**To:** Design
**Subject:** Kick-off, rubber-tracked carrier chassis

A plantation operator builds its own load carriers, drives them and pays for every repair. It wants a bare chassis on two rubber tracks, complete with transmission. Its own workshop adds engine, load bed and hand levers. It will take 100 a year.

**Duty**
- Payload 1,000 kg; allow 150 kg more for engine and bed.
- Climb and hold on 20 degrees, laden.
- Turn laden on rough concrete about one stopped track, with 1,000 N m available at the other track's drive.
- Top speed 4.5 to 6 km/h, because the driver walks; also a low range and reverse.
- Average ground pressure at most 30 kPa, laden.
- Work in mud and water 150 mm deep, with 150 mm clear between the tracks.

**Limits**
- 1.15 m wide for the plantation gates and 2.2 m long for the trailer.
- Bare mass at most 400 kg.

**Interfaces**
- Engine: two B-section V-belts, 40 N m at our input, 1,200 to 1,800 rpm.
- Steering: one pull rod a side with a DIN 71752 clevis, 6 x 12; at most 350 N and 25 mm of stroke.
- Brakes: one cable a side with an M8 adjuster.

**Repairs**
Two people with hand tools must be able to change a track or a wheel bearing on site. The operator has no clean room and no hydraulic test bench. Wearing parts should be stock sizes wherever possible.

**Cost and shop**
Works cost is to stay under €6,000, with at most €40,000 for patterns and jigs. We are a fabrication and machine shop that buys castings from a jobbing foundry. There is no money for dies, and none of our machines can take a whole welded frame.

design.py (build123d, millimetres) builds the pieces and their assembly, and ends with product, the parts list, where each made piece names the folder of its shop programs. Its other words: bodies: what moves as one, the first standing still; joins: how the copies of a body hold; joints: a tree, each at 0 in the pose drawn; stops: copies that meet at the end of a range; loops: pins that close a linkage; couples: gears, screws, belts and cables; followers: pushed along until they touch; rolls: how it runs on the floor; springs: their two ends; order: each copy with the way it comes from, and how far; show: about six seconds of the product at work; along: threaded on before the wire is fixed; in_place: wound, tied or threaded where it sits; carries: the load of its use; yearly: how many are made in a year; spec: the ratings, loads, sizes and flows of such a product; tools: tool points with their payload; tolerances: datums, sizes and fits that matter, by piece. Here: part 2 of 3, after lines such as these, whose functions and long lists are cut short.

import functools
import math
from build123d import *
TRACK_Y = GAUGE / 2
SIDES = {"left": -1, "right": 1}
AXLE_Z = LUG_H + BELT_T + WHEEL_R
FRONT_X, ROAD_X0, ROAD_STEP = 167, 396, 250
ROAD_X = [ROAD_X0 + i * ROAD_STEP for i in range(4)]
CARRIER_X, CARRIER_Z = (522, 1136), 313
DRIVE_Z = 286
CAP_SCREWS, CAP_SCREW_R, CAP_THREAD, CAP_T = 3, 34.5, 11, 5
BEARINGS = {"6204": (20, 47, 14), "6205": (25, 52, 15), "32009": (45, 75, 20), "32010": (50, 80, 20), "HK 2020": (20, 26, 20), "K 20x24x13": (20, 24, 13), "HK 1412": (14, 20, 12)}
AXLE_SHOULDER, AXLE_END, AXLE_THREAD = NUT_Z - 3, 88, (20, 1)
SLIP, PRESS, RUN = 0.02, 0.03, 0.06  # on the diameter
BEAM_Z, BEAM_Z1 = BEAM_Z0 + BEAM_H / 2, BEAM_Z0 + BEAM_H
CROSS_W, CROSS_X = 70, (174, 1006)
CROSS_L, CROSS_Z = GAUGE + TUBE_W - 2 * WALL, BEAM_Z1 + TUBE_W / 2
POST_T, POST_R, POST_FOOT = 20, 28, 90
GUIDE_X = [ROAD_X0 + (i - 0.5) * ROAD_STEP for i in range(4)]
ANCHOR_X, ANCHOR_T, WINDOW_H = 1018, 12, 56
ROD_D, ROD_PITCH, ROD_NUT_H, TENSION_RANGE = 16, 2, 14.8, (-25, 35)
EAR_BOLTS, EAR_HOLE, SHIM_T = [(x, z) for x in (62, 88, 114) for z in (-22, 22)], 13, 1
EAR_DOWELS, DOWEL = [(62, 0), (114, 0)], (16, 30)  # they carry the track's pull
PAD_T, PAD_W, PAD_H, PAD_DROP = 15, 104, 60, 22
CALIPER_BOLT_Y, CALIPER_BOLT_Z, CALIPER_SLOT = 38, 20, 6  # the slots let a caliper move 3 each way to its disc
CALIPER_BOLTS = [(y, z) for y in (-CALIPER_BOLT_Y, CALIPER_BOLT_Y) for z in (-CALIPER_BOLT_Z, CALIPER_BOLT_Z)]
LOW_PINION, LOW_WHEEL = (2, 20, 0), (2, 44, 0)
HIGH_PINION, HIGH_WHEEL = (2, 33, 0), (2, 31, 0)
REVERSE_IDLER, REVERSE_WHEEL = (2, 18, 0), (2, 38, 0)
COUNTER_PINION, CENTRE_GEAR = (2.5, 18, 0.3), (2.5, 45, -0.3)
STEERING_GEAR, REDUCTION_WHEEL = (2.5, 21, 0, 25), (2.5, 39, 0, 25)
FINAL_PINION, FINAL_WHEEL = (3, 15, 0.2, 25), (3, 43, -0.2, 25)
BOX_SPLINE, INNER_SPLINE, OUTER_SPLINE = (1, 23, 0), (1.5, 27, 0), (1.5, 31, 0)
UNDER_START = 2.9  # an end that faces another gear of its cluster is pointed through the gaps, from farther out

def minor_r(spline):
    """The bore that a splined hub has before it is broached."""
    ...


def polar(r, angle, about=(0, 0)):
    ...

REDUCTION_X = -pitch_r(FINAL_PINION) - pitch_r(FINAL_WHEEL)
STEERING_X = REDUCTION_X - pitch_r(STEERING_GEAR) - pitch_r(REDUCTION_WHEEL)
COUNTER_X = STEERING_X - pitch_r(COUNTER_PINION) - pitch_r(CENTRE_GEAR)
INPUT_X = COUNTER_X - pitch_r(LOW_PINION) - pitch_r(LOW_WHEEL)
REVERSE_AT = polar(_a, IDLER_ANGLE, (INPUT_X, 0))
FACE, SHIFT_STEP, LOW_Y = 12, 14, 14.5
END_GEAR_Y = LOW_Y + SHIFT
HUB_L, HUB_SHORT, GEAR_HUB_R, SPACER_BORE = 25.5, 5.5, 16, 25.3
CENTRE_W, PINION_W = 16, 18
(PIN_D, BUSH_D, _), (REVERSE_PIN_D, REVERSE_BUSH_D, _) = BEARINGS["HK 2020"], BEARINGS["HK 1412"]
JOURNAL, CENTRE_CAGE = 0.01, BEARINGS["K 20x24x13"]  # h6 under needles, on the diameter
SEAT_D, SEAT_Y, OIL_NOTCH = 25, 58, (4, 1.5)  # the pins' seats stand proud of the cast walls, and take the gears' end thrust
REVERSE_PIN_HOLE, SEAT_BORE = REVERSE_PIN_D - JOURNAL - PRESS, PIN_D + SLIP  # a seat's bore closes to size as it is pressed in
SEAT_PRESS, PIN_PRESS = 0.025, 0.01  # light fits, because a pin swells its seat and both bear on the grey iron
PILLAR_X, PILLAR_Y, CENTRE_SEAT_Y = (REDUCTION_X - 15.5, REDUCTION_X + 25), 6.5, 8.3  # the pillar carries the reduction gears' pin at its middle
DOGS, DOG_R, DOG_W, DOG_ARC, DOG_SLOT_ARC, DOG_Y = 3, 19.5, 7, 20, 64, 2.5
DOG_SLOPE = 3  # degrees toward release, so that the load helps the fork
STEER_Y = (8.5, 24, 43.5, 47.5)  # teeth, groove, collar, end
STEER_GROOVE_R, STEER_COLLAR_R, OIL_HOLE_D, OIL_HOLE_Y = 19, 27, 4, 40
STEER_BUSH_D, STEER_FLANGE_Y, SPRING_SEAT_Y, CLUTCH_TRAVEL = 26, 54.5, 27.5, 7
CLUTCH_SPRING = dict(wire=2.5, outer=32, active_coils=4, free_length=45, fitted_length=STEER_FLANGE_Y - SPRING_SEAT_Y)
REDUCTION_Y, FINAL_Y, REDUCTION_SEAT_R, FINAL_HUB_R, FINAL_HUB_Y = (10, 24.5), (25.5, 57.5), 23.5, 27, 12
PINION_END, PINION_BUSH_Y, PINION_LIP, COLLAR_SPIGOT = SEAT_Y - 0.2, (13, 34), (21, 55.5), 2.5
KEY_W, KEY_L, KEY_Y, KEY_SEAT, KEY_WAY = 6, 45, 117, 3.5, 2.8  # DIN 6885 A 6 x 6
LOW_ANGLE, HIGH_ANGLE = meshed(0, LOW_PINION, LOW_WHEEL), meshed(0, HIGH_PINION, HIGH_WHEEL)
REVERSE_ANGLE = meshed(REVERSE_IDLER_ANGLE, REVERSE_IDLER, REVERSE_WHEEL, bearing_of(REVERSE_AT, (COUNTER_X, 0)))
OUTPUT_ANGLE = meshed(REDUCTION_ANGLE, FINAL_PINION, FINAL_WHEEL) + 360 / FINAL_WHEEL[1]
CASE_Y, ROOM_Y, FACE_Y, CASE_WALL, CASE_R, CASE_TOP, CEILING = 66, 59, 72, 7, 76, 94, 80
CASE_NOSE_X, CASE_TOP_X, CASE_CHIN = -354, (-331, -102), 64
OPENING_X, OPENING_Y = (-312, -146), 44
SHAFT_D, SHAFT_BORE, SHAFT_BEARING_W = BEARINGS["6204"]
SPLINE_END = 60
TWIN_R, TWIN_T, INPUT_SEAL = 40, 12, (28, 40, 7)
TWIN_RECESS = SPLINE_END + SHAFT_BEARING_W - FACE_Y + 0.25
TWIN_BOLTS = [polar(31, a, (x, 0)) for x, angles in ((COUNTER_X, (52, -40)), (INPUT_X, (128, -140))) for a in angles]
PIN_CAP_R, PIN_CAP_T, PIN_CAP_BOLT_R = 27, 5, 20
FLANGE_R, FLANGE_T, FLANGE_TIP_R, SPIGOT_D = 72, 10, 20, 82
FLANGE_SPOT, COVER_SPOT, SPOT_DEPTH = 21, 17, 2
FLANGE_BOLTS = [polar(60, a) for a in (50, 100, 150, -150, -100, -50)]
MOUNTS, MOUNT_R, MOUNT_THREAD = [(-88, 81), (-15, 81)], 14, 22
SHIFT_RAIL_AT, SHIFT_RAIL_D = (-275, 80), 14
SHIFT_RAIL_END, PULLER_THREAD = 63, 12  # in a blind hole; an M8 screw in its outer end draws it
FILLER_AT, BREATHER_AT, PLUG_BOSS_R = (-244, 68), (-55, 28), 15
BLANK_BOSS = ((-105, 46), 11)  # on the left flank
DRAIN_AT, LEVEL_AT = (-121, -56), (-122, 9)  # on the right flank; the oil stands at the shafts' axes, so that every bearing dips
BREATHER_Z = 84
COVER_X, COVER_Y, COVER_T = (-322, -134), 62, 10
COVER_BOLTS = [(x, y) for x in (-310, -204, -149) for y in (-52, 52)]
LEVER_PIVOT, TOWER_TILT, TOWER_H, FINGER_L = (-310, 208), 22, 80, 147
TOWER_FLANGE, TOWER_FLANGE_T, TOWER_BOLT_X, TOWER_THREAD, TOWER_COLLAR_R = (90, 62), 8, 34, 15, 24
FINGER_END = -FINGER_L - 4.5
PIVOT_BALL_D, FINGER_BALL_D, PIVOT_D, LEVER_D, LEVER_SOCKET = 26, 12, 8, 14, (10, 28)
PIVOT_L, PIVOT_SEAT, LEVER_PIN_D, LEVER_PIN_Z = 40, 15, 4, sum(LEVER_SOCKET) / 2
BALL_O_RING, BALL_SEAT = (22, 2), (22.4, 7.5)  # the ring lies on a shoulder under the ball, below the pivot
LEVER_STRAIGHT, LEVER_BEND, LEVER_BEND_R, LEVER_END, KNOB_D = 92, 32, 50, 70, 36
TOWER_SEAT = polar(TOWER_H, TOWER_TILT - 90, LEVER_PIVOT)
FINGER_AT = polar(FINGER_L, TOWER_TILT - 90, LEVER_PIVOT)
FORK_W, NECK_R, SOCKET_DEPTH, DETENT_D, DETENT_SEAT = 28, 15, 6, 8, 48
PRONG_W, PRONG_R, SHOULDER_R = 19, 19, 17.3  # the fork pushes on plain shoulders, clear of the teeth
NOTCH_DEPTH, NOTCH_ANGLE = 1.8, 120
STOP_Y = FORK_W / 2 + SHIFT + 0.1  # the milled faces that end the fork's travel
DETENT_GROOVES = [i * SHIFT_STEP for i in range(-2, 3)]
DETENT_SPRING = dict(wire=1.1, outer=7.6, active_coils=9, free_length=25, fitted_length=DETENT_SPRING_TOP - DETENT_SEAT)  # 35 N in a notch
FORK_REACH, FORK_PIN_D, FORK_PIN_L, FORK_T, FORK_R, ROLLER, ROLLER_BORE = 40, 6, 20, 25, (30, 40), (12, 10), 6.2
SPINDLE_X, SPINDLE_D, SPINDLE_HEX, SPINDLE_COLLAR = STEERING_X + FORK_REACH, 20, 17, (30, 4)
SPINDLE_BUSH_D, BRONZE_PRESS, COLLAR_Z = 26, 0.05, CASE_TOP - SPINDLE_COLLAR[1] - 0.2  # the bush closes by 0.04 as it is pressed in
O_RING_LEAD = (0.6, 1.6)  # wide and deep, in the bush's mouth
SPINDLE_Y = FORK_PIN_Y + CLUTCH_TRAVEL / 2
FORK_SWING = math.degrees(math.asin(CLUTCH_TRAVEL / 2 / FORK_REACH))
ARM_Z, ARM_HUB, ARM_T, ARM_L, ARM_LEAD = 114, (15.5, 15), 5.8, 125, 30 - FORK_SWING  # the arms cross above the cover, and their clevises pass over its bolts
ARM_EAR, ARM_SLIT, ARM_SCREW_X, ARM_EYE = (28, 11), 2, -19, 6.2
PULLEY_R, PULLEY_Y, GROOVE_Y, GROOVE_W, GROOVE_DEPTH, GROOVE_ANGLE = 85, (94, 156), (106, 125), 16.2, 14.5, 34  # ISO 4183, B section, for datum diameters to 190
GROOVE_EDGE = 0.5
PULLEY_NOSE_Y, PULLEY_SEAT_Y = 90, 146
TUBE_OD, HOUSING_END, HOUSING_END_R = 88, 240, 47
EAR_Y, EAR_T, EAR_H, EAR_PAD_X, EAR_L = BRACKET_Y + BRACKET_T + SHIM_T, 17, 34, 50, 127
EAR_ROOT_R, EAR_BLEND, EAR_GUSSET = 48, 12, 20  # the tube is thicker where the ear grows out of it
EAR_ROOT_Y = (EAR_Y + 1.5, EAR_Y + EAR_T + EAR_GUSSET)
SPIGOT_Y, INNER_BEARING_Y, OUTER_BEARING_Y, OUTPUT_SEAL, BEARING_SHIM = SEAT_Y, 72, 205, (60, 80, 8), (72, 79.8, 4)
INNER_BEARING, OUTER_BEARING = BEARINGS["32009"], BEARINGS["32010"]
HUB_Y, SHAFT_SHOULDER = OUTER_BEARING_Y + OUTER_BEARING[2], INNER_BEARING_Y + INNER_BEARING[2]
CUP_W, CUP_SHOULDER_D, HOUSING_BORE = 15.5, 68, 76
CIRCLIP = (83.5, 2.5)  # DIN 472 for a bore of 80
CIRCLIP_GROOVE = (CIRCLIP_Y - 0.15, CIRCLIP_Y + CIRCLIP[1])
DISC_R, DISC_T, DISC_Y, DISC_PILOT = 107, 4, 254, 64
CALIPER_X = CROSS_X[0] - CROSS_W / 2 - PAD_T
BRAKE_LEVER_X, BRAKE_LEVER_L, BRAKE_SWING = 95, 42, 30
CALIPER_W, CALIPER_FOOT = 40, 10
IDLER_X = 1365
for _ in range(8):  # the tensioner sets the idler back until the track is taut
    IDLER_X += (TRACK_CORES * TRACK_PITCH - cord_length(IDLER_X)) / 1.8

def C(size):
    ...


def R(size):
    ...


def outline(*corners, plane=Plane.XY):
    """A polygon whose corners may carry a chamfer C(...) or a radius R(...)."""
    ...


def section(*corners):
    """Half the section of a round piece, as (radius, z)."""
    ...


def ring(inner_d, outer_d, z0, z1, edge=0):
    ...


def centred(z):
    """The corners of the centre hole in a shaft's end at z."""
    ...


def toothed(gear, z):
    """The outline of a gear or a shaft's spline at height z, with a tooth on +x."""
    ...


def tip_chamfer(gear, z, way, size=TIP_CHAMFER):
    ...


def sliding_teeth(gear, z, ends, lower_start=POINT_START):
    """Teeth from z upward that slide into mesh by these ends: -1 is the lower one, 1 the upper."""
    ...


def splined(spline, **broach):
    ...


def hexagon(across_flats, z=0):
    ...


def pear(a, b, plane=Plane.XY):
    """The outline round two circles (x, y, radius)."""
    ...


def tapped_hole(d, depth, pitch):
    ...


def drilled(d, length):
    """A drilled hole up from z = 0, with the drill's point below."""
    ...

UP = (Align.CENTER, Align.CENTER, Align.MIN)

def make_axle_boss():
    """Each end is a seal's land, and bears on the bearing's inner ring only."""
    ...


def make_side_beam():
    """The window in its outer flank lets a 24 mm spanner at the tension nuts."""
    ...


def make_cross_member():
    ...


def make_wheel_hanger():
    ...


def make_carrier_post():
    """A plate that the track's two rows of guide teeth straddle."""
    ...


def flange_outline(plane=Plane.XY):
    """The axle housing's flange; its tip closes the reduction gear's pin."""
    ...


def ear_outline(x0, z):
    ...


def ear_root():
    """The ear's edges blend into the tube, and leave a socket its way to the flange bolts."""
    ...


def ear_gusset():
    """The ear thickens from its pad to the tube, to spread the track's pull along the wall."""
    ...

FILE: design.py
def housing_tube():
    tube, root, (near, far) = TUBE_OD / 2, FACE_Y + FLANGE_T + SPOT_DEPTH, EAR_ROOT_Y
    return section((0, root - 2), (tube + 4.5, root - 2), (tube + 4.5, root), (tube, root + 0.6, R(4)), (tube, near - 0.6, R(4)), (EAR_ROOT_R, near), (EAR_ROOT_R, far),
                   (HOUSING_END_R, far + 4), (HOUSING_END_R, HOUSING_END), (0, HOUSING_END))


def make_axle_housing():
    """Two taper roller bearings stand face to face in it, between a shoulder and a shimmed circlip."""
    inner, outer, spigot, shoulder, tube, groove = INNER_BEARING[1] / 2, OUTER_BEARING[1] / 2, (SPIGOT_D - RUN) / 2, CUP_SHOULDER_D / 2, HOUSING_BORE / 2, CIRCLIP_GROOVE
    bore = section((0, SPIGOT_Y), (shoulder + 1, SPIGOT_Y), (shoulder, SPIGOT_Y + 1), (shoulder, INNER_BEARING_Y), (inner, INNER_BEARING_Y), (inner, SHAFT_SHOULDER), (tube, SHAFT_SHOULDER + 2),
                   (tube, OUTER_BEARING_Y - 2), (outer, OUTER_BEARING_Y), (outer, groove[0]), (CIRCLIP[0] / 2, groove[0]), (CIRCLIP[0] / 2, groove[1]), (outer, groove[1]),
                   (outer, HOUSING_END - 1), (outer + 1, HOUSING_END), (0, HOUSING_END))
    with BuildPart() as housing:
        extrude(ear_root(), EAR_T + EAR_GUSSET)
        extrude(ear_gusset(), TUBE_OD, both=True, mode=Mode.INTERSECT)
        extrude(flange_outline(Plane.XY.offset(FACE_Y)), FLANGE_T + SPOT_DEPTH)
        extrude(ear_outline(EAR_PAD_X, EAR_Y), EAR_T)
        revolve(ring(0, 2 * spigot, SPIGOT_Y, FACE_Y + 2, 1), Axis.Z)
        revolve(housing_tube(), Axis.Z)
        revolve(bore, Axis.Z, mode=Mode.SUBTRACT)
        with Locations(*[(x, y, FACE_Y + FLANGE_T + SPOT_DEPTH) for x, y in FLANGE_BOLTS]):
            CounterBoreHole(5.5, FLANGE_SPOT / 2, SPOT_DEPTH, FLANGE_T + SPOT_DEPTH)
        for places, d in ((EAR_BOLTS, EAR_HOLE), (EAR_DOWELS, DOWEL[0] - SLIP)):
            with Locations(*[(x, y, EAR_Y + EAR_T) for x, y in places]):
                Hole(d / 2, EAR_T)
    return housing.part


# ---------------------------------------------------------------- gear case
def flank(side, y):
    """A sketch plane of (x, height) at that distance from the middle, on that side."""
    return Plane.XZ.offset(-side * y)


def case_outline(top):
    return outline((CASE_TOP_X[0], top), (CASE_TOP_X[0], 68, R(20)), (CASE_NOSE_X, 22, R(40)), (CASE_NOSE_X, -CASE_CHIN, R(40)), (COUNTER_X + 10, -CASE_CHIN, R(60)), (STEERING_X - 20, -CASE_R, R(60)),
                   (CASE_R, -CASE_R, R(CASE_R - 0.5)), (CASE_R, CASE_R, R(CASE_R - 0.5)), (CASE_TOP_X[1] + 8, CASE_R, R(5)), (CASE_TOP_X[1], top), plane=Plane.XZ)


def case_pads(side):
    """The outlines of the pads that stand out of one flank."""
    rounds = [((STEERING_X, 0), PIN_CAP_R + 1), (SHIFT_RAIL_AT, 12.5), *[(at, MOUNT_R) for at in MOUNTS]]
    ovals = [pear((INPUT_X, 0, TWIN_R + 1), (COUNTER_X, 0, TWIN_R + 1))]
    if side < 0:
        rounds += [(FILLER_AT, PLUG_BOSS_R), (REVERSE_AT, 16), BLANK_BOSS]
    else:
        ovals.append(pear((*DRAIN_AT, PLUG_BOSS_R), (*LEVEL_AT, PLUG_BOSS_R)))
    return [flange_outline(), *ovals, *[Face(Wire.make_circle(radius, Plane((*at, 0)))) for at, radius in rounds]]


def case_skin(stock=0):
    """The casting's outside, drafted both ways from the middle."""
    half = MOUNT_R + 1.6
    with BuildPart() as skin:
        for side in (-1, 1):
            extrude(case_outline(CASE_TOP + 3), CASE_Y, dir=(0, side, 0), taper=1.1)
        fillet([e for e in skin.edges() if abs(abs(e.center().Y) - CASE_Y) < 0.01 and e.center().Z < CASE_TOP - 1], 3)
        for side in (-1, 1):
            for pad in case_pads(side):
                extrude(flank(side, CASE_Y - 4) * pad, FACE_Y - CASE_Y + 4 + stock, dir=(0, side, 0), taper=1.5)
            for x, z in MOUNTS:  # bosses across the top, for the engine's bracket
                bar = outline((x - half, 68), (x + half, 68), (x + half, z + half, C(6)), (x - half, z + half, C(6)), plane=Plane.XZ)
                extrude(bar, CASE_Y - 1, dir=(0, side, 0), taper=1.1)
            pad = outline((MOUNTS[0][0], 70), (BREATHER_AT[0] + 14, 70), (BREATHER_AT[0] + 14, BREATHER_Z + 1.5, C(2)), (MOUNTS[0][0], BREATHER_Z + 1.5), plane=Plane.XZ)
            extrude(pad, BREATHER_AT[1] + 16, dir=(0, side, 0), taper=1.1)
    return skin.part


def case_room(stock=0):
    """The oil room, with the opening under the cover, the lugs that carry the shift rail and stop its fork, and the pillar."""
    r, nose = CASE_R - CASE_WALL, CASE_NOSE_X + CASE_WALL
    with BuildPart() as room:
        extrude(outline((CASE_TOP_X[0] + 12, CEILING, R(4)), (CASE_TOP_X[0] + CASE_WALL, 64, R(20)), (nose, 20, R(33)), (nose, CASE_WALL - CASE_CHIN, R(33)), (COUNTER_X + 11, CASE_WALL - CASE_CHIN, R(67)),
                        (STEERING_X - 19, -r, R(53)), (r, -r, R(r - 0.5)), (r, r, R(r - 0.5)), (OPENING_X[1] + 6, r, R(4)), (OPENING_X[1], CEILING, R(6)), plane=Plane.XZ), ROOM_Y, both=True)
        fillet([e for e in room.edges() if abs(abs(e.center().Y) - ROOM_Y) < 0.01], 3)
        with BuildSketch(Plane.XY.offset(CEILING - 4)), Locations((sum(OPENING_X) / 2, 0)):
            RectangleRounded(OPENING_X[1] - OPENING_X[0], 2 * OPENING_Y, 8)
        extrude(amount=45)
        for side in (-1, 1):
            with BuildSketch(flank(side, STOP_Y - stock)), Locations(SHIFT_RAIL_AT):
                Circle(12)
            extrude(amount=ROOM_Y, dir=(0, side, 0), mode=Mode.SUBTRACT)
        with BuildSketch(), Locations((sum(PILLAR_X) / 2, 0)):
            RectangleRounded(PILLAR_X[1] - PILLAR_X[0], 2 * PILLAR_Y, 2)
        extrude(amount=CASE_R, both=True, mode=Mode.SUBTRACT)
    return room.part


def make_gear_case():
    """The edges of its milled faces and the mouths of its seats are broken by EDGE_BREAK."""
    with BuildPart() as case:
        add(case_skin())
        split(bisect_by=Plane.XY.offset(CASE_TOP), keep=Keep.BOTTOM)
        add(case_room(), mode=Mode.SUBTRACT)
        for side in (-1, 1):
            through = [((0, 0), SPIGOT_D), ((REDUCTION_X, 0), SEAT_D), ((STEERING_X, 0), SEAT_D), ((COUNTER_X, 0), SHAFT_BORE), ((INPUT_X, 0), SHAFT_BORE)]
            through += [(at, 10) for at in FLANGE_BOLTS] + [(at, 8) for at in TWIN_BOLTS] + [((STEERING_X + way * PIN_CAP_BOLT_R, 0), 6) for way in (-1, 1)]
            through += [(FILLER_AT, 16), (REVERSE_AT, REVERSE_PIN_HOLE)] if side < 0 else [(DRAIN_AT, 16), (LEVEL_AT, 16)]
            with BuildSketch(flank(side, FACE_Y)):
                for at, d in through:
                    with Locations(at):
                        Circle(d / 2)
            extrude(amount=FACE_Y - OPENING_Y + 1, dir=(0, -side, 0), mode=Mode.SUBTRACT)
            with Locations(*[Pos(x, side * FACE_Y, z) * Rot(-90 * side, 0, 0) for x, z in MOUNTS]):
                add(tapped_hole(12, MOUNT_THREAD, 1.75), mode=Mode.SUBTRACT)
            with Locations((SPINDLE_X, side * SPINDLE_Y, CASE_TOP)):
                CounterBoreHole(SPINDLE_BUSH_D / 2, SPINDLE_COLLAR[0] / 2 + 0.25, CASE_TOP - COLLAR_Z, depth=30)
        with Locations((REDUCTION_X, 0, 0)):
            Cylinder(SEAT_D / 2, 4 * PILLAR_Y, rotation=(90, 0, 0), mode=Mode.SUBTRACT)
        for d, end in ((SHIFT_RAIL_D, SHIFT_RAIL_END + 1), (SHIFT_RAIL_D - 0.3, SHIFT_RAIL_END + 2)):
            with BuildSketch(flank(-1, FACE_Y)), Locations(SHIFT_RAIL_AT):
                Circle(d / 2)
            extrude(amount=FACE_Y + end, dir=(0, 1, 0), mode=Mode.SUBTRACT)
        with Locations(*[(x, y, CASE_TOP) for x, y in COVER_BOLTS]):
            Hole(4, CASE_TOP - CEILING + 6)  # M8
        with Locations((*BREATHER_AT, BREATHER_Z + 2)):
            CounterBoreHole(6, 12, 3, 22)  # M12
    return case.part


def twin_cap(sealed):
    """Closes both shafts' bearings on one flank; their outer rings pilot it."""
    with BuildPart() as cap:
        extrude(pear((INPUT_X, 0, TWIN_R), (COUNTER_X, 0, TWIN_R)), TWIN_T)
        with Locations((INPUT_X, 0), (COUNTER_X, 0)):
            Cylinder(SHAFT_BORE / 2 + 0.1, TWIN_RECESS, align=UP, mode=Mode.SUBTRACT)
            Cylinder(INPUT_SEAL[1] / 2, TWIN_RECESS + 2, align=UP, mode=Mode.SUBTRACT)
        if sealed:
            with Locations((INPUT_X, 0)):
                Hole(INPUT_SEAL[1] / 2)
            with Locations(REVERSE_AT):
                Hole(3.3)
        with Locations(*[(x, y if sealed else -y) for x, y in TWIN_BOLTS]):
            Hole(4.5)
    return cap.part


def make_input_cap():
    return twin_cap(sealed=True)


def make_blind_cap():
    return twin_cap(sealed=False)


def make_pin_cap():
    with BuildPart() as cap:
        with BuildSketch():
            Circle(PIN_CAP_R)
            with PolarLocations(PIN_CAP_BOLT_R, 2):
                Circle(3.3, mode=Mode.SUBTRACT)
        extrude(amount=PIN_CAP_T)
    return cap.part


TOWER_PLANE = Plane(Pos(TOWER_SEAT[0], 0, TOWER_SEAT[1]) * Rot(0, -TOWER_TILT, 0))
HUMP_X, HUMP_TOP, HUMP_RIB_X = -270, 152, -248


def cover_plate(z):
    with BuildSketch(Plane.XY.offset(z)) as plate, Locations((sum(COVER_X) / 2, 0)):
        RectangleRounded(COVER_X[1] - COVER_X[0], 2 * COVER_Y, 10)
    return plate.sketch


def cover_skin(seat_stock=0):
    """A flat lid, and on it the slanted seat of the tower, with a rib on each flank."""
    with BuildPart() as hump:
        with BuildSketch(Plane.XY.offset(CASE_TOP + 1)), Locations((HUMP_X, 0)):
            RectangleRounded(102, 78, 30)
        with BuildSketch(Plane.XY.offset(HUMP_TOP)), Locations((HUMP_X - 5.5, 0)):
            RectangleRounded(88, 60, 26)
        loft(ruled=True)
        split(bisect_by=TOWER_PLANE.offset(seat_stock), keep=Keep.BOTTOM)
    with BuildPart() as skin:
        extrude(cover_plate(CASE_TOP), COVER_T, taper=3)
        add(hump.part)
        for z, size in ((CASE_TOP + COVER_T - 1, (8, 94)), (HUMP_TOP - 12, (6, 56))):
            with BuildSketch(Plane.XY.offset(z)), Locations((HUMP_RIB_X, 0)):
                RectangleRounded(*size, 2)
        loft(ruled=True)
    return skin.part


def cover_window():
    """The way of the lever's finger."""
    with BuildPart() as window:
        with BuildSketch(Plane.XY.offset(CASE_TOP - 17)), Locations((HUMP_X - 1, 0)):
            RectangleRounded(49, 63, 12.5)
        with BuildSketch(Plane.XY.offset(CASE_TOP - 2)), Locations((HUMP_X - 1, 0)):
            RectangleRounded(52, 66, 14)
        with BuildSketch(Plane.XY.offset(HUMP_TOP)), Locations((HUMP_X - 12, 0)):
            RectangleRounded(22, 38, 9)
        loft(ruled=True)
    return window.part


def make_top_cover():
    with BuildPart() as cover:
        add(cover_skin())
        add(cover_window(), mode=Mode.SUBTRACT)
        with Locations(*[(x, y, CASE_TOP + COVER_T) for x, y in COVER_BOLTS]):
            CounterBoreHole(4.5, COVER_SPOT / 2, SPOT_DEPTH)
        with Locations(TOWER_PLANE), PolarLocations(TOWER_BOLT_X, 2):
            add(tapped_hole(8, TOWER_THREAD, 1.25), mode=Mode.SUBTRACT)
    return cover.part


TOWER_TOP = TOWER_H + 6


def tower_neck():
    with BuildPart() as neck:
        with BuildSketch(Plane.XY.offset(TOWER_FLANGE_T - 1)):
            Ellipse(22, 26)
        with BuildSketch(Plane.XY.offset(TOWER_H - 14)):
            Ellipse(18, 18.5)
        loft(ruled=True)
        revolve(section((0, TOWER_H - 18), (17, TOWER_H - 18), (20, TOWER_H - 16), (20, TOWER_H - 9), (TOWER_COLLAR_R, TOWER_H - 8, R(1.5)), (TOWER_COLLAR_R, TOWER_TOP + 2), (0, TOWER_TOP + 2)), Axis.Z)
    return neck.part


def tower_room():
    with BuildPart() as room:
        with BuildSketch(Plane.XY.offset(-3)):
            Ellipse(16, 22)
        with BuildSketch(Plane.XY.offset(TOWER_H - 14)):
            Ellipse(11, 11.5)
        loft(ruled=True)
    return room.part


def make_lever_tower():
    with BuildPart() as tower:
        with BuildSketch():
            Ellipse(TOWER_FLANGE[0] / 2, TOWER_FLANGE[1] / 2)
        extrude(amount=TOWER_FLANGE_T + SPOT_DEPTH)
        add(tower_neck())
        add(tower_room(), mode=Mode.SUBTRACT)
        with Locations((0, 0, TOWER_TOP + 2)):
            CounterBoreHole(BALL_SEAT[0] / 2, PIVOT_BALL_D / 2 + 0.15, TOWER_TOP + 2 - TOWER_H + BALL_SEAT[1], TOWER_TOP + 2 - TOWER_H + 15)
        with Locations((0, 0, TOWER_FLANGE_T + SPOT_DEPTH)), PolarLocations(TOWER_BOLT_X, 2):
            CounterBoreHole(4.5, COVER_SPOT / 2, SPOT_DEPTH, TOWER_FLANGE_T + SPOT_DEPTH)
        with Locations(Plane.YZ.offset(TOWER_COLLAR_R)), Locations((0, TOWER_H)):  # the pivot's shoulder seats in the front wall, so that it doesn't squeeze the collar
            CounterBoreHole(3, PIVOT_D / 2 + 0.1, TOWER_COLLAR_R + PIVOT_SEAT)  # M6
    return tower.part


# ---------------------------------------------------------------- shafts and gears, all
def splined_shaft(end):
    """A spline between two bearing seats, one of which runs on to z = end. The end that leads into the gears is chamfered."""
    seat = (SHAFT_D + SLIP / 2) / 2
    stub = SPLINE_END + SHAFT_BEARING_W
    beyond = [(seat, PULLEY_NOSE_Y), (seat - SLIP, PULLEY_NOSE_Y + 1), (seat - SLIP, end, C(1))] if end > stub else [(seat, end, C(1))]
    with BuildPart() as shaft:
        revolve(section(*centred(-stub)[::-1], (seat, -stub, C(1)), *beyond, *centred(end)), Axis.Z)
        extrude(toothed(BOX_SPLINE, -SPLINE_END), 2 * SPLINE_END)
        revolve(tip_chamfer(BOX_SPLINE, -SPLINE_END, -1, 1), Axis.Z, mode=Mode.SUBTRACT)
    return shaft.part


def make_input_shaft():
    with BuildPart() as shaft:
        add(splined_shaft(PULLEY_SEAT_Y - 2))
        with BuildSketch(Plane.YZ.offset(SHAFT_D / 2 - KEY_SEAT)), Locations((0, KEY_Y)):
            SlotOverall(KEY_L, KEY_W, rotation=90)
        extrude(amount=KEY_W, mode=Mode.SUBTRACT)
        with Locations((0, 0, PULLEY_SEAT_Y - 2)):
            add(tapped_hole(8, 19, 1.25), mode=Mode.SUBTRACT)
    return shaft.part


def make_countershaft():
    return splined_shaft(SPLINE_END + SHAFT_BEARING_W)


PRONG_GROOVE = PRONG_W / 2 + 0.2


def make_sliding_cluster():
    """The low pinion enters the low wheel from both sides, and the reverse idler; the high pinion has one way in."""
    with BuildPart() as cluster:
        add(sliding_teeth(LOW_PINION, LOW_Y, (-1, 1), UNDER_START))
        add(sliding_teeth(HIGH_PINION, -LOW_Y - FACE, (-1,)))
        revolve(section((0, -LOW_Y), (SHOULDER_R, -LOW_Y), (SHOULDER_R, -PRONG_GROOVE), (NECK_R, -PRONG_GROOVE), (NECK_R, PRONG_GROOVE), (SHOULDER_R, PRONG_GROOVE),
                        (SHOULDER_R, LOW_Y), (0, LOW_Y)), Axis.Z)
        Hole(minor_r(BOX_SPLINE))
        extrude(splined(BOX_SPLINE), LOW_Y + FACE, both=True, mode=Mode.SUBTRACT)
    return cluster.part


def counter_wheel(gear, angle, pointed=()):
    """A wheel of the countershaft; the hubs space the wheels."""
    with BuildPart() as wheel:
        revolve(ring(0, 2 * GEAR_HUB_R, 0, HUB_L, 0.5), Axis.Z)
        add(sliding_teeth(gear, HUB_SHORT, pointed))
        Hole(minor_r(BOX_SPLINE))
        extrude(splined(BOX_SPLINE, turn=angle), HUB_L, mode=Mode.SUBTRACT)
    return wheel.part


def make_low_wheel():
    return counter_wheel(LOW_WHEEL, -LOW_ANGLE, (-1, 1))


def make_high_wheel():
    return counter_wheel(HIGH_WHEEL, -HIGH_ANGLE, (1,))


def make_reverse_wheel():
    return counter_wheel(REVERSE_WHEEL, REVERSE_ANGLE)


def make_counter_pinion():
    with BuildPart() as pinion:
        extrude(toothed(COUNTER_PINION, 0), PINION_W)
        Hole(minor_r(BOX_SPLINE))
        extrude(splined(BOX_SPLINE), PINION_W, mode=Mode.SUBTRACT)
    return pinion.part


def make_gear_spacer():
    with BuildPart() as spacer:
        revolve(ring(SPACER_BORE, 2 * GEAR_HUB_R, 0, HUB_L - 0.4, 0.5), Axis.Z)
    return spacer.part


def make_reverse_idler():
    with BuildPart() as idler:
        add(sliding_teeth(REVERSE_IDLER, 0, (-1,)))
        Hole((REVERSE_BUSH_D - SLIP) / 2)
    return idler.part


def make_reverse_pin():
    """Pressed outward into the wall, and held by a screw through the input cap. Its head and the spacer keep the idler in line."""
    r, head, rim = (REVERSE_PIN_D - JOURNAL) / 2, END_GEAR_Y - 0.2, REVERSE_BUSH_D / 2 + 2.5
    with BuildPart() as pin:
        revolve(section((0, head - 3), (rim, head - 3, C(0.5)), (rim, head), (r, head), (r, FACE_Y, C(1)), (0, FACE_Y)), Axis.Z)
        with Locations((0, 0, FACE_Y)):
            add(tapped_hole(6, CAP_THREAD, 1), mode=Mode.SUBTRACT)
    return pin.part


def make_idler_spacer():
    """Leaves room for the cast wall's error."""
    with BuildPart() as spacer:
        revolve(ring(REVERSE_PIN_D + 0.3, REVERSE_BUSH_D + 6, END_GEAR_Y + FACE + 0.2, ROOM_Y - 0.8), Axis.Z)
    return spacer.part


def dog(arc, width, z0, z1):
    """A dog, or the slot for one, with sloping flanks. It has that width where the steering gear's teeth begin."""
    with BuildPart() as block:
        with BuildSketch(Plane.XY.offset(z0)):
            SlotArc(Edge.make_circle(DOG_R, start_angle=-arc / 2, end_angle=arc / 2), width - 2 * (STEER_Y[0] - z0) * math.tan(math.radians(DOG_SLOPE)))
        extrude(amount=z1 - z0, taper=-DOG_SLOPE)
    return block.part


def make_centre_gear():
    """Its ground bore is the needles' raceway."""
    with BuildPart() as gear:
        extrude(toothed(CENTRE_GEAR, -CENTRE_W / 2), CENTRE_W)
        Hole((CENTRE_CAGE[1] + SLIP) / 2)
        for turn in (0, 180):  # the slots widen toward both faces
            with PolarLocations(0, DOGS):
                add(dog(DOG_SLOT_ARC, DOG_W + 1, 0, CENTRE_W), rotation=(turn, 0, 0), mode=Mode.SUBTRACT)
    return gear.part


def make_steering_gear():
    """Its dogs drive one track. The fork's rollers work in the groove, the spring in the counterbore."""
    teeth, groove, collar, end = STEER_Y
    bore, room = STEER_BUSH_D / 2, CLUTCH_SPRING["outer"] / 2 + 0.5
    with BuildPart() as gear:
        extrude(toothed(STEERING_GEAR, teeth), groove - teeth)
        revolve(section((0, groove), (STEER_GROOVE_R, groove), (STEER_GROOVE_R, collar), (STEER_COLLAR_R, collar), (STEER_COLLAR_R, end, C(0.5)), (0, end)), Axis.Z)
        revolve(section((0, 0), (bore, 0), (bore, SPRING_SEAT_Y), (room, SPRING_SEAT_Y), (room, end), (0, end)), Axis.Z, mode=Mode.SUBTRACT)
        with PolarLocations(0, DOGS):
            add(dog(DOG_ARC, DOG_W, DOG_Y, teeth))
    return gear.part


def make_steering_bush():
    """Centres the centre gear, carries the steering gear, seats its spring and ends its travel."""
    bore, r, z0, z1 = PIN_D / 2 + SLIP, (STEER_BUSH_D - RUN) / 2, CENTRE_W / 2 + 0.2, SEAT_Y - 0.2
    with BuildPart() as bush:
        revolve(section((bore, z0), (r, z0, C(0.2)), (r, STEER_FLANGE_Y), (20, STEER_FLANGE_Y), (20, z1, C(0.5)), (bore, z1, C(0.5))), Axis.Z)
        with Locations((0, 0, OIL_HOLE_Y)):
            Cylinder(OIL_HOLE_D / 2, 2 * STEER_BUSH_D, rotation=(90, 0, 0), mode=Mode.SUBTRACT)
    return bush.part


def pin_section(slip_d, tight_d, start, pressed):
    """A fixed pin in both flanks: a slip fit but for its outer end, which is pressed."""
    return section((0, start), (slip_d / 2, start, C(1.5)), (slip_d / 2, pressed), (tight_d / 2, pressed), (tight_d / 2, FACE_Y, C(0.5)), *centred(FACE_Y))


GEAR_PIN = (PIN_D - JOURNAL, SEAT_BORE + PIN_PRESS, -FACE_Y, SEAT_Y)
SHIFT_RAIL = (SHIFT_RAIL_D - PRESS, SHIFT_RAIL_D + PRESS, -SHIFT_RAIL_END, ROOM_Y)


def make_gear_pin():
    with BuildPart() as pin:
        revolve(pin_section(*GEAR_PIN), Axis.Z)
    return pin.part


def make_pin_seat():
    """Pressed into the wall, flush outside. The notch across its thrust face lets the oil in along the pin."""
    with BuildPart() as seat:
        revolve(ring(SEAT_BORE, SEAT_D + SEAT_PRESS, SEAT_Y, FACE_Y, 0.4), Axis.Z)
        with Locations((0, 0, SEAT_Y)):
            Box(OIL_NOTCH[0], 2 * SEAT_D, 2 * OIL_NOTCH[1], mode=Mode.SUBTRACT)
    return seat.part

def make_centre_seat():
    """Set in the pillar with retaining compound, as a press fit would strain the pillar's thin front wall."""
    with BuildPart() as seat:
        revolve(ring(PIN_D + JOURNAL, SEAT_D - PRESS, -CENTRE_SEAT_Y, CENTRE_SEAT_Y, 0.4), Axis.Z)
    return seat.part


def make_shift_rail():
    """The notches in its underside hold reverse, neutral, low, neutral and high."""
    floor, half = NOTCH_DEPTH - SHIFT_RAIL_D / 2, (NOTCH_DEPTH + 1) * math.tan(math.radians(NOTCH_ANGLE / 2))
    with BuildPart() as rail:
        revolve(pin_section(*SHIFT_RAIL), Axis.Z)
        for z in DETENT_GROOVES:
            extrude(outline((floor, z), (floor - NOTCH_DEPTH - 1, z - half), (floor - NOTCH_DEPTH - 1, z + half), plane=Plane.YZ), SHIFT_RAIL_D, both=True, mode=Mode.SUBTRACT)
        with Locations((0, 0, FACE_Y)):
            add(tapped_hole(8, PULLER_THREAD, 1.25), mode=Mode.SUBTRACT)
    return rail.part


def make_final_pinion():
    """Its teeth, turned down, are the spline of the reduction wheel. The lip at its outer end runs against the pin's seat."""
    with BuildPart() as pinion:
        extrude(toothed(FINAL_PINION, REDUCTION_Y[0]), PINION_END - REDUCTION_Y[0])
        revolve(ring(2 * REDUCTION_SEAT_R, 60, 0, REDUCTION_Y[1]), Axis.Z, mode=Mode.SUBTRACT)
        Cylinder((BUSH_D - SLIP) / 2, PINION_LIP[1], align=UP, mode=Mode.SUBTRACT)
        Hole(PINION_LIP[0] / 2)
    return pinion.part


REDUCTION_BORE, REDUCTION_BROACH = 42, dict(outer=REDUCTION_SEAT_R + 0.1, inner=20.7, play=0.04)


def make_wheel_collar():
    """Pressed into the pinion. It keeps the reduction wheel on its spline, and runs against the centre seat."""
    bore, spigot, flange, face, seat = PINION_LIP[0] / 2, (BUSH_D - SLIP + PRESS) / 2, REDUCTION_SEAT_R + 1, CENTRE_SEAT_Y + 0.2, REDUCTION_Y[0]
    with BuildPart() as collar:
        revolve(section((bore, face), (flange, face), (flange, seat), (spigot, seat), (spigot, seat + COLLAR_SPIGOT, C(0.3)), (bore, seat + COLLAR_SPIGOT)), Axis.Z)
    return collar.part


def make_reduction_wheel():
    with BuildPart() as wheel:
        extrude(toothed(REDUCTION_WHEEL, REDUCTION_Y[0]), REDUCTION_Y[1] - REDUCTION_Y[0])
        Hole(REDUCTION_BORE / 2)
        extrude(splined(FINAL_PINION, **REDUCTION_BROACH), REDUCTION_Y[1], mode=Mode.SUBTRACT)
    return wheel.part


def make_final_wheel():
    with BuildPart() as wheel:
        extrude(toothed(FINAL_WHEEL, FINAL_Y[0]), FINAL_Y[1] - FINAL_Y[0])
        Hole(FINAL_HUB_R - 1)
        revolve(section((minor_r(INNER_SPLINE), FINAL_HUB_Y), (FINAL_HUB_R, FINAL_HUB_Y, C(0.5)), (FINAL_HUB_R, FINAL_Y[1]), (minor_r(INNER_SPLINE), FINAL_Y[1], C(2))), Axis.Z)
        extrude(splined(INNER_SPLINE), ROOM_Y, mode=Mode.SUBTRACT)
    return wheel.part


# ---------------------------------------------------------------- controls
def shift_fork_outline(stock=0):
    """A half ring round the cluster's neck, and an arm up to the rail and the lever's finger."""
    (rail_x, rail_z), (finger_x, finger_z), hub, r = SHIFT_RAIL_AT, FINGER_AT, (INPUT_X, 0), NECK_R + 0.3 - stock
    with BuildSketch() as sketch:
        add(outline((*polar(27, 225, hub), R(2)), polar(10, 225, hub), polar(10, 45, hub), (*polar(27, 45, hub), R(8)), (rail_x + 7, 41, R(5)), (finger_x + 14, 54, R(6)), (finger_x + 14, finger_z + 14, R(3)),
                    (finger_x - 8, finger_z + 6, R(5)), (rail_x + 5, rail_z + 13, R(3)), (rail_x - 13, rail_z + 13, R(10)), (rail_x - 17, 50, R(20)), (INPUT_X - 27, 16, R(20)), (INPUT_X - 27, -11, R(10))))
        with Locations(hub):
            Circle(r, mode=Mode.SUBTRACT)
    return sketch.sketch


FINGER_PLANE = Plane((*FINGER_AT, 0), x_dir=(0, 0, 1), z_dir=(*polar(1, 90 + TOWER_TILT), 0))


def make_shift_fork():
    with BuildPart() as fork:
        extrude(shift_fork_outline(), FORK_W / 2, both=True)
        with Locations(*[(INPUT_X, 0, way * FORK_W / 2) for way in (-1, 1)]):
            Cylinder(PRONG_R, FORK_W - PRONG_W, mode=Mode.SUBTRACT)
        with Locations(SHIFT_RAIL_AT):
            Hole(SHIFT_RAIL_D / 2 + 0.025)
        with Locations(Plane.ZX.offset(DETENT_SEAT)), Locations((0, SHIFT_RAIL_AT[0])):
            add(drilled(DETENT_D + 0.2, 60), mode=Mode.SUBTRACT)
        with Locations(FINGER_PLANE.offset(-SOCKET_DEPTH)):
            add(drilled(FINGER_BALL_D + 0.2, 40), mode=Mode.SUBTRACT)
    return fork.part


def make_shift_finger():
    """Swings on a shoulder screw through its greased ball, which presses on an O-ring and so closes the tower. The lever is pinned in its socket."""
    neck, root, socket = 4.4, 9.5, 10
    with BuildPart() as finger:
        with BuildSketch(Plane.XZ):
            add(outline((0, -FINGER_L), (neck, -FINGER_L), (neck, 14 - FINGER_L), (7.5, -12), (root, 0), (socket, 0), (socket, LEVER_SOCKET[1], C(1)), (0, LEVER_SOCKET[1])))
            Circle(PIVOT_BALL_D / 2)
            with Locations((0, -FINGER_L)):
                Circle(FINGER_BALL_D / 2)
            with Locations((0, FINGER_END)):
                Rectangle(PIVOT_BALL_D, 2 * FINGER_L, align=Align.MIN, mode=Mode.INTERSECT)
            fillet([vertices().sort_by_distance((r, z, 0))[0] for r, z in ((neck, 4 - FINGER_L), (7.7, -10.5), (socket, 8.3))], 2)
        revolve(axis=Axis.Z)
        with Locations((0, 0, FINGER_END)):
            Cone(1.15, 0, 2, align=UP, mode=Mode.SUBTRACT)
        with Locations((0, 0, LEVER_SOCKET[1])):
            Hole(LEVER_D / 2 + 0.025, LEVER_SOCKET[1] - LEVER_SOCKET[0])
        with Locations((0, 0, LEVER_PIN_Z)):
            Cylinder(LEVER_PIN_D / 2, PIVOT_BALL_D, rotation=(0, 90, 0), mode=Mode.SUBTRACT)
        Cylinder(PIVOT_D / 2 + 0.1, PIVOT_BALL_D, rotation=(0, 90, 0), mode=Mode.SUBTRACT)
    return finger.part


LEVER_Z0 = LEVER_SOCKET[0]
LEVER_KNEE = (-LEVER_BEND_R, LEVER_STRAIGHT)
LEVER_TIP = polar(LEVER_END, 90 + LEVER_BEND, polar(LEVER_BEND_R, LEVER_BEND, LEVER_KNEE))


def make_gear_lever():
    with BuildPart() as lever:
        with BuildLine(Plane.XZ):
            Line((0, LEVER_Z0), (0, LEVER_STRAIGHT))
            bend = CenterArc(LEVER_KNEE, LEVER_BEND_R, 0, LEVER_BEND)
            Line(bend @ 1, LEVER_TIP)
        with BuildSketch(Plane.XY.offset(LEVER_Z0)):
            Circle(LEVER_D / 2)
        sweep()
        with Locations((0, 0, LEVER_PIN_Z)):
            Cylinder(LEVER_PIN_D / 2, 2 * LEVER_D, rotation=(0, 90, 0), mode=Mode.SUBTRACT)
    return lever.part


FORK_TOP = FORK_R[1] + 12


def steering_fork_outline():
    """About the steering shaft: a C that holds two rollers on pins, and a lug for the spindle."""
    inner, outer = FORK_R
    with BuildSketch() as sketch:
        add(outline((-9, outer, R(2)), (-9, -outer, R(2)), (outer, -outer, R(outer - 8)), (outer, 14, R(6)), (FORK_REACH + 14, 24, R(4)), (FORK_REACH + 14, FORK_TOP, R(2)), (FORK_REACH - 14, FORK_TOP, R(2)), (FORK_REACH - 24, outer, R(6))))
        add(outline((-10, -inner), (inner, -inner, R(inner - 8)), (inner, inner, R(inner - 8)), (-10, inner)), mode=Mode.SUBTRACT)
    return sketch.sketch


FORK_HEX_L = 18


def make_steering_fork():
    top = Plane.ZX.offset(FORK_TOP)
    with BuildPart() as fork:
        extrude(steering_fork_outline(), FORK_T / 2, both=True)
        Cylinder(FORK_PIN_D / 2 - 0.01, 2 * FORK_TOP, rotation=(90, 0, 0), mode=Mode.SUBTRACT)
        with Locations(top), Locations((0, FORK_REACH)):
            Cylinder(SPINDLE_HEX / 2, 2 * (FORK_HEX_L + 6), mode=Mode.SUBTRACT)
        extrude(top * Pos(0, FORK_REACH) * Rot(0, 0, 90) * hexagon(SPINDLE_HEX + 0.15), -FORK_HEX_L, mode=Mode.SUBTRACT)
    return fork.part


def make_fork_roller():
    with BuildPart() as roller:
        revolve(ring(ROLLER_BORE, ROLLER[0], 0, ROLLER[1], 0.5), Axis.Z)
    return roller.part


def make_spindle_bush():
    """Reaches down from the case's roof to the fork, so that the spindle hardly overhangs. Its mouth leads the O-ring in."""
    bore, r, foot, (wide, deep) = (SPINDLE_D + RUN) / 2, (SPINDLE_BUSH_D + BRONZE_PRESS) / 2, FORK_TOP + 1, O_RING_LEAD
    with BuildPart() as bush:
        revolve(section((bore, foot), (r, foot, C(0.5)), (r, COLLAR_Z, C(0.5)), (bore + wide, COLLAR_Z), (bore, COLLAR_Z - deep)), Axis.Z)
    return bush.part


O_RING, O_RING_GROOVE = (16, 2), (16.7, 81.5, 84.2)


def make_steering_spindle():
    """The cover's edge keeps its collar down."""
    r, collar, top, (groove_d, groove_z0, groove_z1) = (SPINDLE_D - RUN) / 2, SPINDLE_COLLAR[0] / 2, COLLAR_Z + SPINDLE_COLLAR[1], O_RING_GROOVE
    with BuildPart() as spindle:
        revolve(section((0, FORK_TOP + 0.5), (r, FORK_TOP + 0.5), (r, COLLAR_Z), (collar, COLLAR_Z), (collar, top), (r, top), (r, ARM_Z), (0, ARM_Z)), Axis.Z)
        revolve(ring(groove_d, 2 * collar, groove_z0, groove_z1), Axis.Z, mode=Mode.SUBTRACT)
        extrude(hexagon(SPINDLE_HEX, FORK_TOP + 0.5), -FORK_HEX_L + 0.5)
        extrude(hexagon(SPINDLE_HEX, ARM_Z), ARM_HUB[1])
    return spindle.part


def steering_arm_outline():
    """A slit hub on the spindle's hexagon, the ear that closes it, and the blade."""
    (hub, _), (ear, half) = ARM_HUB, ARM_EAR
    with BuildSketch() as sketch:
        add(pear((0, 0, hub), (ARM_L, 0, 7)))
        add(outline((0, -half), (0, half), (-ear, half, R(2)), (-ear, -half, R(2))))
        add(hexagon(SPINDLE_HEX + 0.2), mode=Mode.SUBTRACT)
        Rectangle(ear + 1, ARM_SLIT, align=(Align.MAX, Align.CENTER), mode=Mode.SUBTRACT)
    return sketch.sketch


def make_steering_arm():
    """Its eye takes a DIN 71752 clevis 6 x 12 on the buyer's pull rod. The right arm is the left one turned over."""
    (hub, height), half = ARM_HUB, ARM_EAR[1]
    with BuildPart() as arm:
        extrude(steering_arm_outline(), height)
        with Locations((hub, 0, ARM_T)):
            Box(ARM_L, 4 * hub, height, align=(Align.MIN, Align.CENTER, Align.MIN), mode=Mode.SUBTRACT)
        with Locations((ARM_L, 0)):
            Hole(ARM_EYE / 2)
        with Locations(Pos(ARM_SCREW_X, -half, height / 2) * Rot(90, 0, 0)):
            CounterBoreHole(3, 3.3, half)  # M6
    return arm.part


def belt_groove(y, *ease):
    floor = GROOVE_W / 2 - GROOVE_DEPTH * math.tan(math.radians(GROOVE_ANGLE / 2))
    return [(PULLEY_R, y - GROOVE_W / 2, *ease), (PULLEY_R - GROOVE_DEPTH, y - floor), (PULLEY_R - GROOVE_DEPTH, y + floor), (PULLEY_R, y + GROOVE_W / 2, *ease)]


def make_seal_sleeve():
    """The seal's hardened and ground land. It is pressed on between bearing and pulley, so that the keyway lies outside the seal."""
    with BuildPart() as sleeve:
        revolve(ring(SHAFT_D - PRESS, INPUT_SEAL[0], SPLINE_END + SHAFT_BEARING_W, PULLEY_NOSE_Y, 1), Axis.Z)
    return sleeve.part


def make_input_pulley():
    (y0, y1), bore, nose, rim = PULLEY_Y, SHAFT_D / 2, PULLEY_NOSE_Y, PULLEY_R - GROOVE_DEPTH - 6
    grooves = [corner for y in GROOVE_Y for corner in belt_groove(y, C(GROOVE_EDGE))]
    with BuildPart() as pulley:
        revolve(section((bore, nose, C(0.5)), (20, nose), (23, y1 - 9, R(5)), (rim - 2, y1 - 9, R(5)), (rim, y0), (PULLEY_R, y0, C(0.5)),
                        *grooves, (PULLEY_R, y1, R(6)), (15, y1, C(1)), (15, PULLEY_SEAT_Y), (bore, PULLEY_SEAT_Y)), Axis.Z)
        with Locations((bore + KEY_WAY, 0, 0)):
            Box(KEY_W, KEY_W, 2 * y1, align=(Align.MAX, Align.CENTER, Align.CENTER), mode=Mode.SUBTRACT)
    return pulley.part


def coil(spring):
    with BuildPart() as tube:
        revolve(ring(spring["outer"] - 2 * spring["wire"], spring["outer"], 0, spring["fitted_length"]), Axis.Z)
    return tube.part


def make_clutch_spring():
    return coil(CLUTCH_SPRING)


def make_detent_spring():
    return coil(DETENT_SPRING)


# ---------------------------------------------------------------- bought parts
HEX = {6: (10, 4), 8: (13, 5.3), 10: (16, 6.4), 12: (18, 7.5), 14: (21, 8.8), 16: (24, 10)}  # across flats, head


def hex_crown(d, height):
    """What is left of a hexagon when its corners are turned off."""
    r = HEX[d][0] / 2
    return section((0, 0), (r, 0), (r * 1.16, r * 0.13), (r * 1.16, height - r * 0.13), (r, height), (0, height))


def shank(d, length):
    return section((0, 0), (0, -length), (d / 2, -length, C(0.6)), (d / 2, 0))


def hex_bolt(d, length):
    with BuildPart() as bolt:
        extrude(hexagon(HEX[d][0]), HEX[d][1])
        revolve(hex_crown(d, HEX[d][1]), Axis.Z, mode=Mode.INTERSECT)
        revolve(shank(d, length), Axis.Z)
    return bolt.part


def socket_screw(d, length, head_d, key):
    with BuildPart() as screw:
        revolve(section((0, 0), (head_d / 2, 0), (head_d / 2, d, C(d / 10)), (0, d)), Axis.Z)
        revolve(shank(d, length), Axis.Z)
        extrude(hexagon(key, d), -0.55 * d, mode=Mode.SUBTRACT)
    return screw.part


def hex_nut(d, height, collar=0):
    with BuildPart() as nut:
        extrude(hexagon(HEX[d][0]), height)
        revolve(hex_crown(d, height), Axis.Z, mode=Mode.INTERSECT)
        if collar:
            Cylinder(0.47 * HEX[d][0], height + collar, align=UP)
        Hole(d / 2)
    return nut.part


def plain_ring(inner_d, outer_d, width):
    with BuildPart() as part:
        revolve(ring(inner_d, outer_d, 0, width), Axis.Z)
    return part.part


def bearing_rings(name):
    bore, outside, width = BEARINGS[name]
    split_d = bore + 0.32 * (outside - bore)
    with BuildPart() as outer:
        revolve(ring(split_d + 0.2, outside, 0, width, 0.3), Axis.Z)
    return plain_ring(bore, split_d, width), outer.part


def taper_rings(bearing):
    """The cone with its rollers, and the cup, whose back face lies at z = 0."""
    bore, outside, width = bearing[0] / 2, bearing[1] / 2, bearing[2]

    def race(z, gap=0):
        return (bore + outside) / 2 + 0.5 + z * math.tan(math.radians(15)) + gap, z
    with BuildPart() as cone:
        revolve(section((bore, 0, C(1)), (bore + 5, 0), (bore + 5, 2), race(2), race(width - 3), (bore + 7, width - 3), (bore + 7, width), (bore, width, C(1))), Axis.Z)
    with BuildPart() as cup:
        revolve(section(race(0, 0.05), (outside, 0, C(1)), (outside, CUP_W, C(0.3)), race(CUP_W, 0.05)), Axis.Z)
    return cone.part, cup.part


def needles(bore, outside, width):
    return plain_ring(bore + SLIP, outside, width)


def lip_seal(shaft_d, outer_d, width):
    """DIN 3760, its lip toward +z."""
    r, outer = shaft_d / 2, outer_d / 2
    with BuildPart() as seal:
        revolve(section((r + 0.6, 0), (outer, 0), (outer, width, C(0.5)), (outer - 1.8, width), (outer - 1.8, 2), (r + 2.4, 2), (r + 2.4, width - 1.5), (r + 0.6, width - 1.5), (r, width - 2.5), (r, width - 3.5)), Axis.Z)
    return seal.part


def make_circlip():
    with BuildPart() as clip:
        revolve(ring(CIRCLIP[0] - 13, CIRCLIP[0], 0, CIRCLIP[1]), Axis.Z, 335)
    return clip.part


def o_ring(bore, cord):
    with BuildPart() as seal:
        Torus((bore + cord) / 2, cord / 2)
    return seal.part


def spring_pin(d, length):
    """ISO 8752, as it sits in its hole."""
    with BuildPart() as pin:
        revolve(ring(0.6 * d, d, -length / 2, length / 2, 0.3), Axis.Z)
    return pin.part


AXLE_NUT = (32, 9.6)


def make_axle_nut():
    with BuildPart() as nut:
        revolve(ring(AXLE_THREAD[0], AXLE_NUT[0], 0, AXLE_NUT[1], 1), Axis.Z)
        with PolarLocations(AXLE_NUT[0] / 2, 4):
            Box(4, 4, AXLE_NUT[1], align=UP, mode=Mode.SUBTRACT)
    return nut.part


PIVOT_THREAD = (-PIVOT_L - 2, -PIVOT_L - 11)


def make_pivot_screw():
    """ISO 7379, with an M6 thread."""
    r, (neck, tip) = PIVOT_D / 2, PIVOT_THREAD
    with BuildPart() as screw:
        revolve(section((0, tip), (3, tip, C(0.6)), (3, neck), (2.2, neck), (2.2, -PIVOT_L), (r, -PIVOT_L), (r, 0), (6.5, 0), (6.5, 5.5, C(0.6)), (0, 5.5)), Axis.Z)
        extrude(hexagon(4, 5.5), -3.3, mode=Mode.SUBTRACT)
    return screw.part


def make_detent_ball():
    with BuildPart() as ball:
        Sphere(DETENT_D / 2)
    return ball.part


def dowel(d, length):
    with BuildPart() as pin:
        revolve(ring(0, d, 0, length, 0.8), Axis.Z)
    return pin.part


def make_pulley_key():
    with BuildPart() as key:
        with BuildSketch(Plane.YZ):
            SlotOverall(KEY_L - 0.2, KEY_W, rotation=90)
        extrude(amount=KEY_W)
    return key.part


def make_oil_plug():
    with BuildPart() as plug:
        Cylinder(10.5, 3, align=UP)
        extrude(hexagon(17, 3), 6)
        revolve(shank(16, 12), Axis.Z)
    return plug.part


def make_breather():
    with BuildPart() as breather:
        revolve(section((2, -10), (6, -10, C(0.6)), (6, 0), (11, 0), (11, 9, R(3)), (0, 9), (0, 6), (2, 6)), Axis.Z)
    return breather.part


KNOB_DEPTH = 16


def make_knob():
    with BuildPart() as knob:
        Sphere(KNOB_D / 2)
        split(bisect_by=Plane.XY.offset(-KNOB_DEPTH + 1))
        with Locations((0, 0, -KNOB_DEPTH)):
            Cylinder(LEVER_D / 2, KNOB_DEPTH + 2, align=UP, mode=Mode.SUBTRACT)
    return knob.part


def make_caliper_body():
    """About the disc's middle plane; z points inboard. Its pads float with the disc, and its foot has four slots."""
    with BuildPart() as body:
        extrude(outline((78, -20, R(14)), (CALIPER_X, -20), (CALIPER_X, 20), (78, 20, R(14))), CALIPER_W / 2, both=True)
        with BuildSketch(Plane.YZ.offset(CALIPER_X)):
            RectangleRounded(PAD_H, PAD_W, 6)
            with Locations(*[(z, y) for y, z in CALIPER_BOLTS]):
                SlotCenterToCenter(CALIPER_SLOT, 11, rotation=90, mode=Mode.SUBTRACT)
        extrude(amount=-CALIPER_FOOT)
        with Locations((DISC_R + 3, 0, 0)):
            Box(60, 60, DISC_T + 0.6, align=(Align.MAX, Align.CENTER, Align.CENTER), mode=Mode.SUBTRACT)
        with Locations((BRAKE_LEVER_X, 0, CALIPER_W / 2)):
            Hole(8, 12)
    return body.part


def make_caliper_lever():
    """Turns the cam that closes the pads; its eye takes the buyer's brake cable."""
    with BuildPart() as lever:
        extrude(pear((0, 0, 12), (-BRAKE_LEVER_L, 0, 8), Plane.XY.offset(CALIPER_W / 2 + 1)), 5)
        with Locations((0, 0, CALIPER_W / 2 - 11.9)):
            Cylinder(7.95, 13, align=UP)
        with Locations((-BRAKE_LEVER_L, 0)):
            Hole(3.25)
    return lever.part


# ---------------------------------------------------------------- places
def across(x, y, z, way, angle=0):
    """A round piece whose z points along way * y, turned by angle from +x toward +z."""
    return Pos(x, y, z) * Rot(-90 * way, 0, 0) * Rot(0, 0, -way * angle)


def in_box(at, y, way, angle=0):
    return across(at[0], y, DRIVE_Z + at[1], way, angle)


def up(z):
    return Pos(0, 0, z)


FLIP = Rot(180, 0, 0)
BOTH = list(SIDES.values())
BOX = Pos(0, 0, DRIVE_Z)
OUTPUT, REDUCTION, STEERING, COUNTER, INPUT = [(x, 0) for x in (0, REDUCTION_X, STEERING_X, COUNTER_X, INPUT_X)]

# station: piece, x, z, and how its cap screws stand on the left and on the right
STATIONS = {"front wheel": ("Spoked wheel", FRONT_X, AXLE_Z, (105, 20)),
            **{f"road wheel {i + 1}": ("Road wheel", x, AXLE_Z, (angle, 30 * i)) for i, (x, angle) in enumerate(zip(ROAD_X, (77, 89, 40, 40)))},
            "idler": ("Spoked wheel", IDLER_X, AXLE_Z, (-16, 10)),
            "front carrier": ("Carrier roller", CARRIER_X[0], CARRIER_Z, (0, 66)),
            "rear carrier": ("Carrier roller", CARRIER_X[1], CARRIER_Z, (90, 58))}
AXLES = [dict(name=f"{hand} {station}", piece=piece, side=side, x=x, y=side * TRACK_Y, z=z, angle=angles[side > 0], slides=station == "idler")
         for hand, side in SIDES.items() for station, (piece, x, z, angles) in STATIONS.items()]
WHEELS = [dict(axle, name=f"{axle['name']} {face}", axle=n + 1, way=way * axle["side"], place=across(axle["x"], axle["y"], axle["z"], way * axle["side"], axle["angle"]))
          for n, axle in enumerate(AXLES) for face, way in (("outer", 1), ("inner", -1))]
FIXED_AXLES, IDLERS = [a for a in AXLES if not a["slides"]], [a for a in AXLES if a["slides"]]
HUNG, POSTED = [a for a in FIXED_AXLES if a["z"] == AXLE_Z], [a for a in FIXED_AXLES if a["z"] == CARRIER_Z]
GUIDES = [(x, side) for side in BOTH for x in GUIDE_X]
SHAFT_BEARINGS = [(at, side) for at in (INPUT, COUNTER) for side in BOTH]
TOWER = BOX * TOWER_PLANE.location
LEVER = TOWER * up(TOWER_H)


def half_axle(side, angle=OUTPUT_ANGLE):
    return in_box(OUTPUT, 0, side, angle)


def tensioner(side):
    return Pos(ANCHOR_X + ANCHOR_T, side * TRACK_Y, BEAM_Z) * Rot(0, 90, 0)


def spindle(side):
    """The spindle's foot, turned so that the fork's rollers lie in the closed clutch's groove."""
    return Pos(SPINDLE_X, side * SPINDLE_Y, DRIVE_Z) * Rot(0, 0, side * FORK_SWING)


def steering_fork(side):
    return spindle(side) * Pos(-FORK_REACH, 0, 0) * Rot(90, 0, 0)


def steering_arm(side):
    """Each arm reaches across the cover, the right one above the left."""
    return Pos(SPINDLE_X, side * SPINDLE_Y, DRIVE_Z + ARM_Z + ARM_HUB[1] * (side > 0)) * Rot(0, 0, -side * (90 + ARM_LEAD)) * Rot(90 + 90 * side, 0, 0)


def caliper(side):
    return in_box(OUTPUT, side * (DISC_Y + DISC_T / 2), -side)


if __name__ == "__main__":
    axle_boss, rod_nut = make_axle_boss(), hex_nut(ROD_D, ROD_NUT_H)
    wheel_inner, wheel_outer = bearing_rings("6205")
    shaft_inner, shaft_outer = bearing_rings("6204")
    final_inner, final_outer = taper_rings(INNER_BEARING)
    axle_inner, axle_outer = taper_rings(OUTER_BEARING)
    m8_bolt, m8_washer, m10_washer = hex_bolt(8, 22), plain_ring(8.4, 16, 1.6), plain_ring(10.5, 20, 2)
    fork_seats = [steering_fork(s) * Rot(way, 0, 0) for s in BOTH for way in (-90, 90)]
    caliper_seats = [Pos(CALIPER_X - CALIPER_FOOT, s * (DISC_Y + DISC_T / 2) + y, DRIVE_Z + z) * Rot(0, -90, 0) for s in BOTH for y, z in CALIPER_BOLTS]
    cover_seats = [BOX * Pos(x, y, CASE_TOP + COVER_T - SPOT_DEPTH) for x, y in COVER_BOLTS]
    tower_seats = [TOWER * Pos(way * TOWER_BOLT_X, 0, TOWER_FLANGE_T) for way in (-1, 1)]
    flange_seats = [in_box(at, s * (FACE_Y + FLANGE_T), s) for s in BOTH for at in FLANGE_BOLTS]

    def copies(part, places):
        return [place * part for place in places]

    def wheels(piece=None):
        return [w["place"] for w in WHEELS if piece in (None, w["piece"])]

    assembly = Compound(children=[
        *copies(make_side_beam(), [Pos(0, s * TRACK_Y, BEAM_Z) * Rot(90 + 90 * s, 0, 0) for s in BOTH]),  # Side beam
        *copies(make_cross_member(), [Pos(x, 0, CROSS_Z) for x in CROSS_X]),  # Cross member
        *copies(make_wheel_hanger(), [Pos(a["x"], a["y"], a["z"]) for a in HUNG]),  # Wheel hanger
        *copies(make_carrier_post(), [across(a["x"], a["y"] + POST_T / 2, a["z"], -1) for a in POSTED]),  # Carrier post
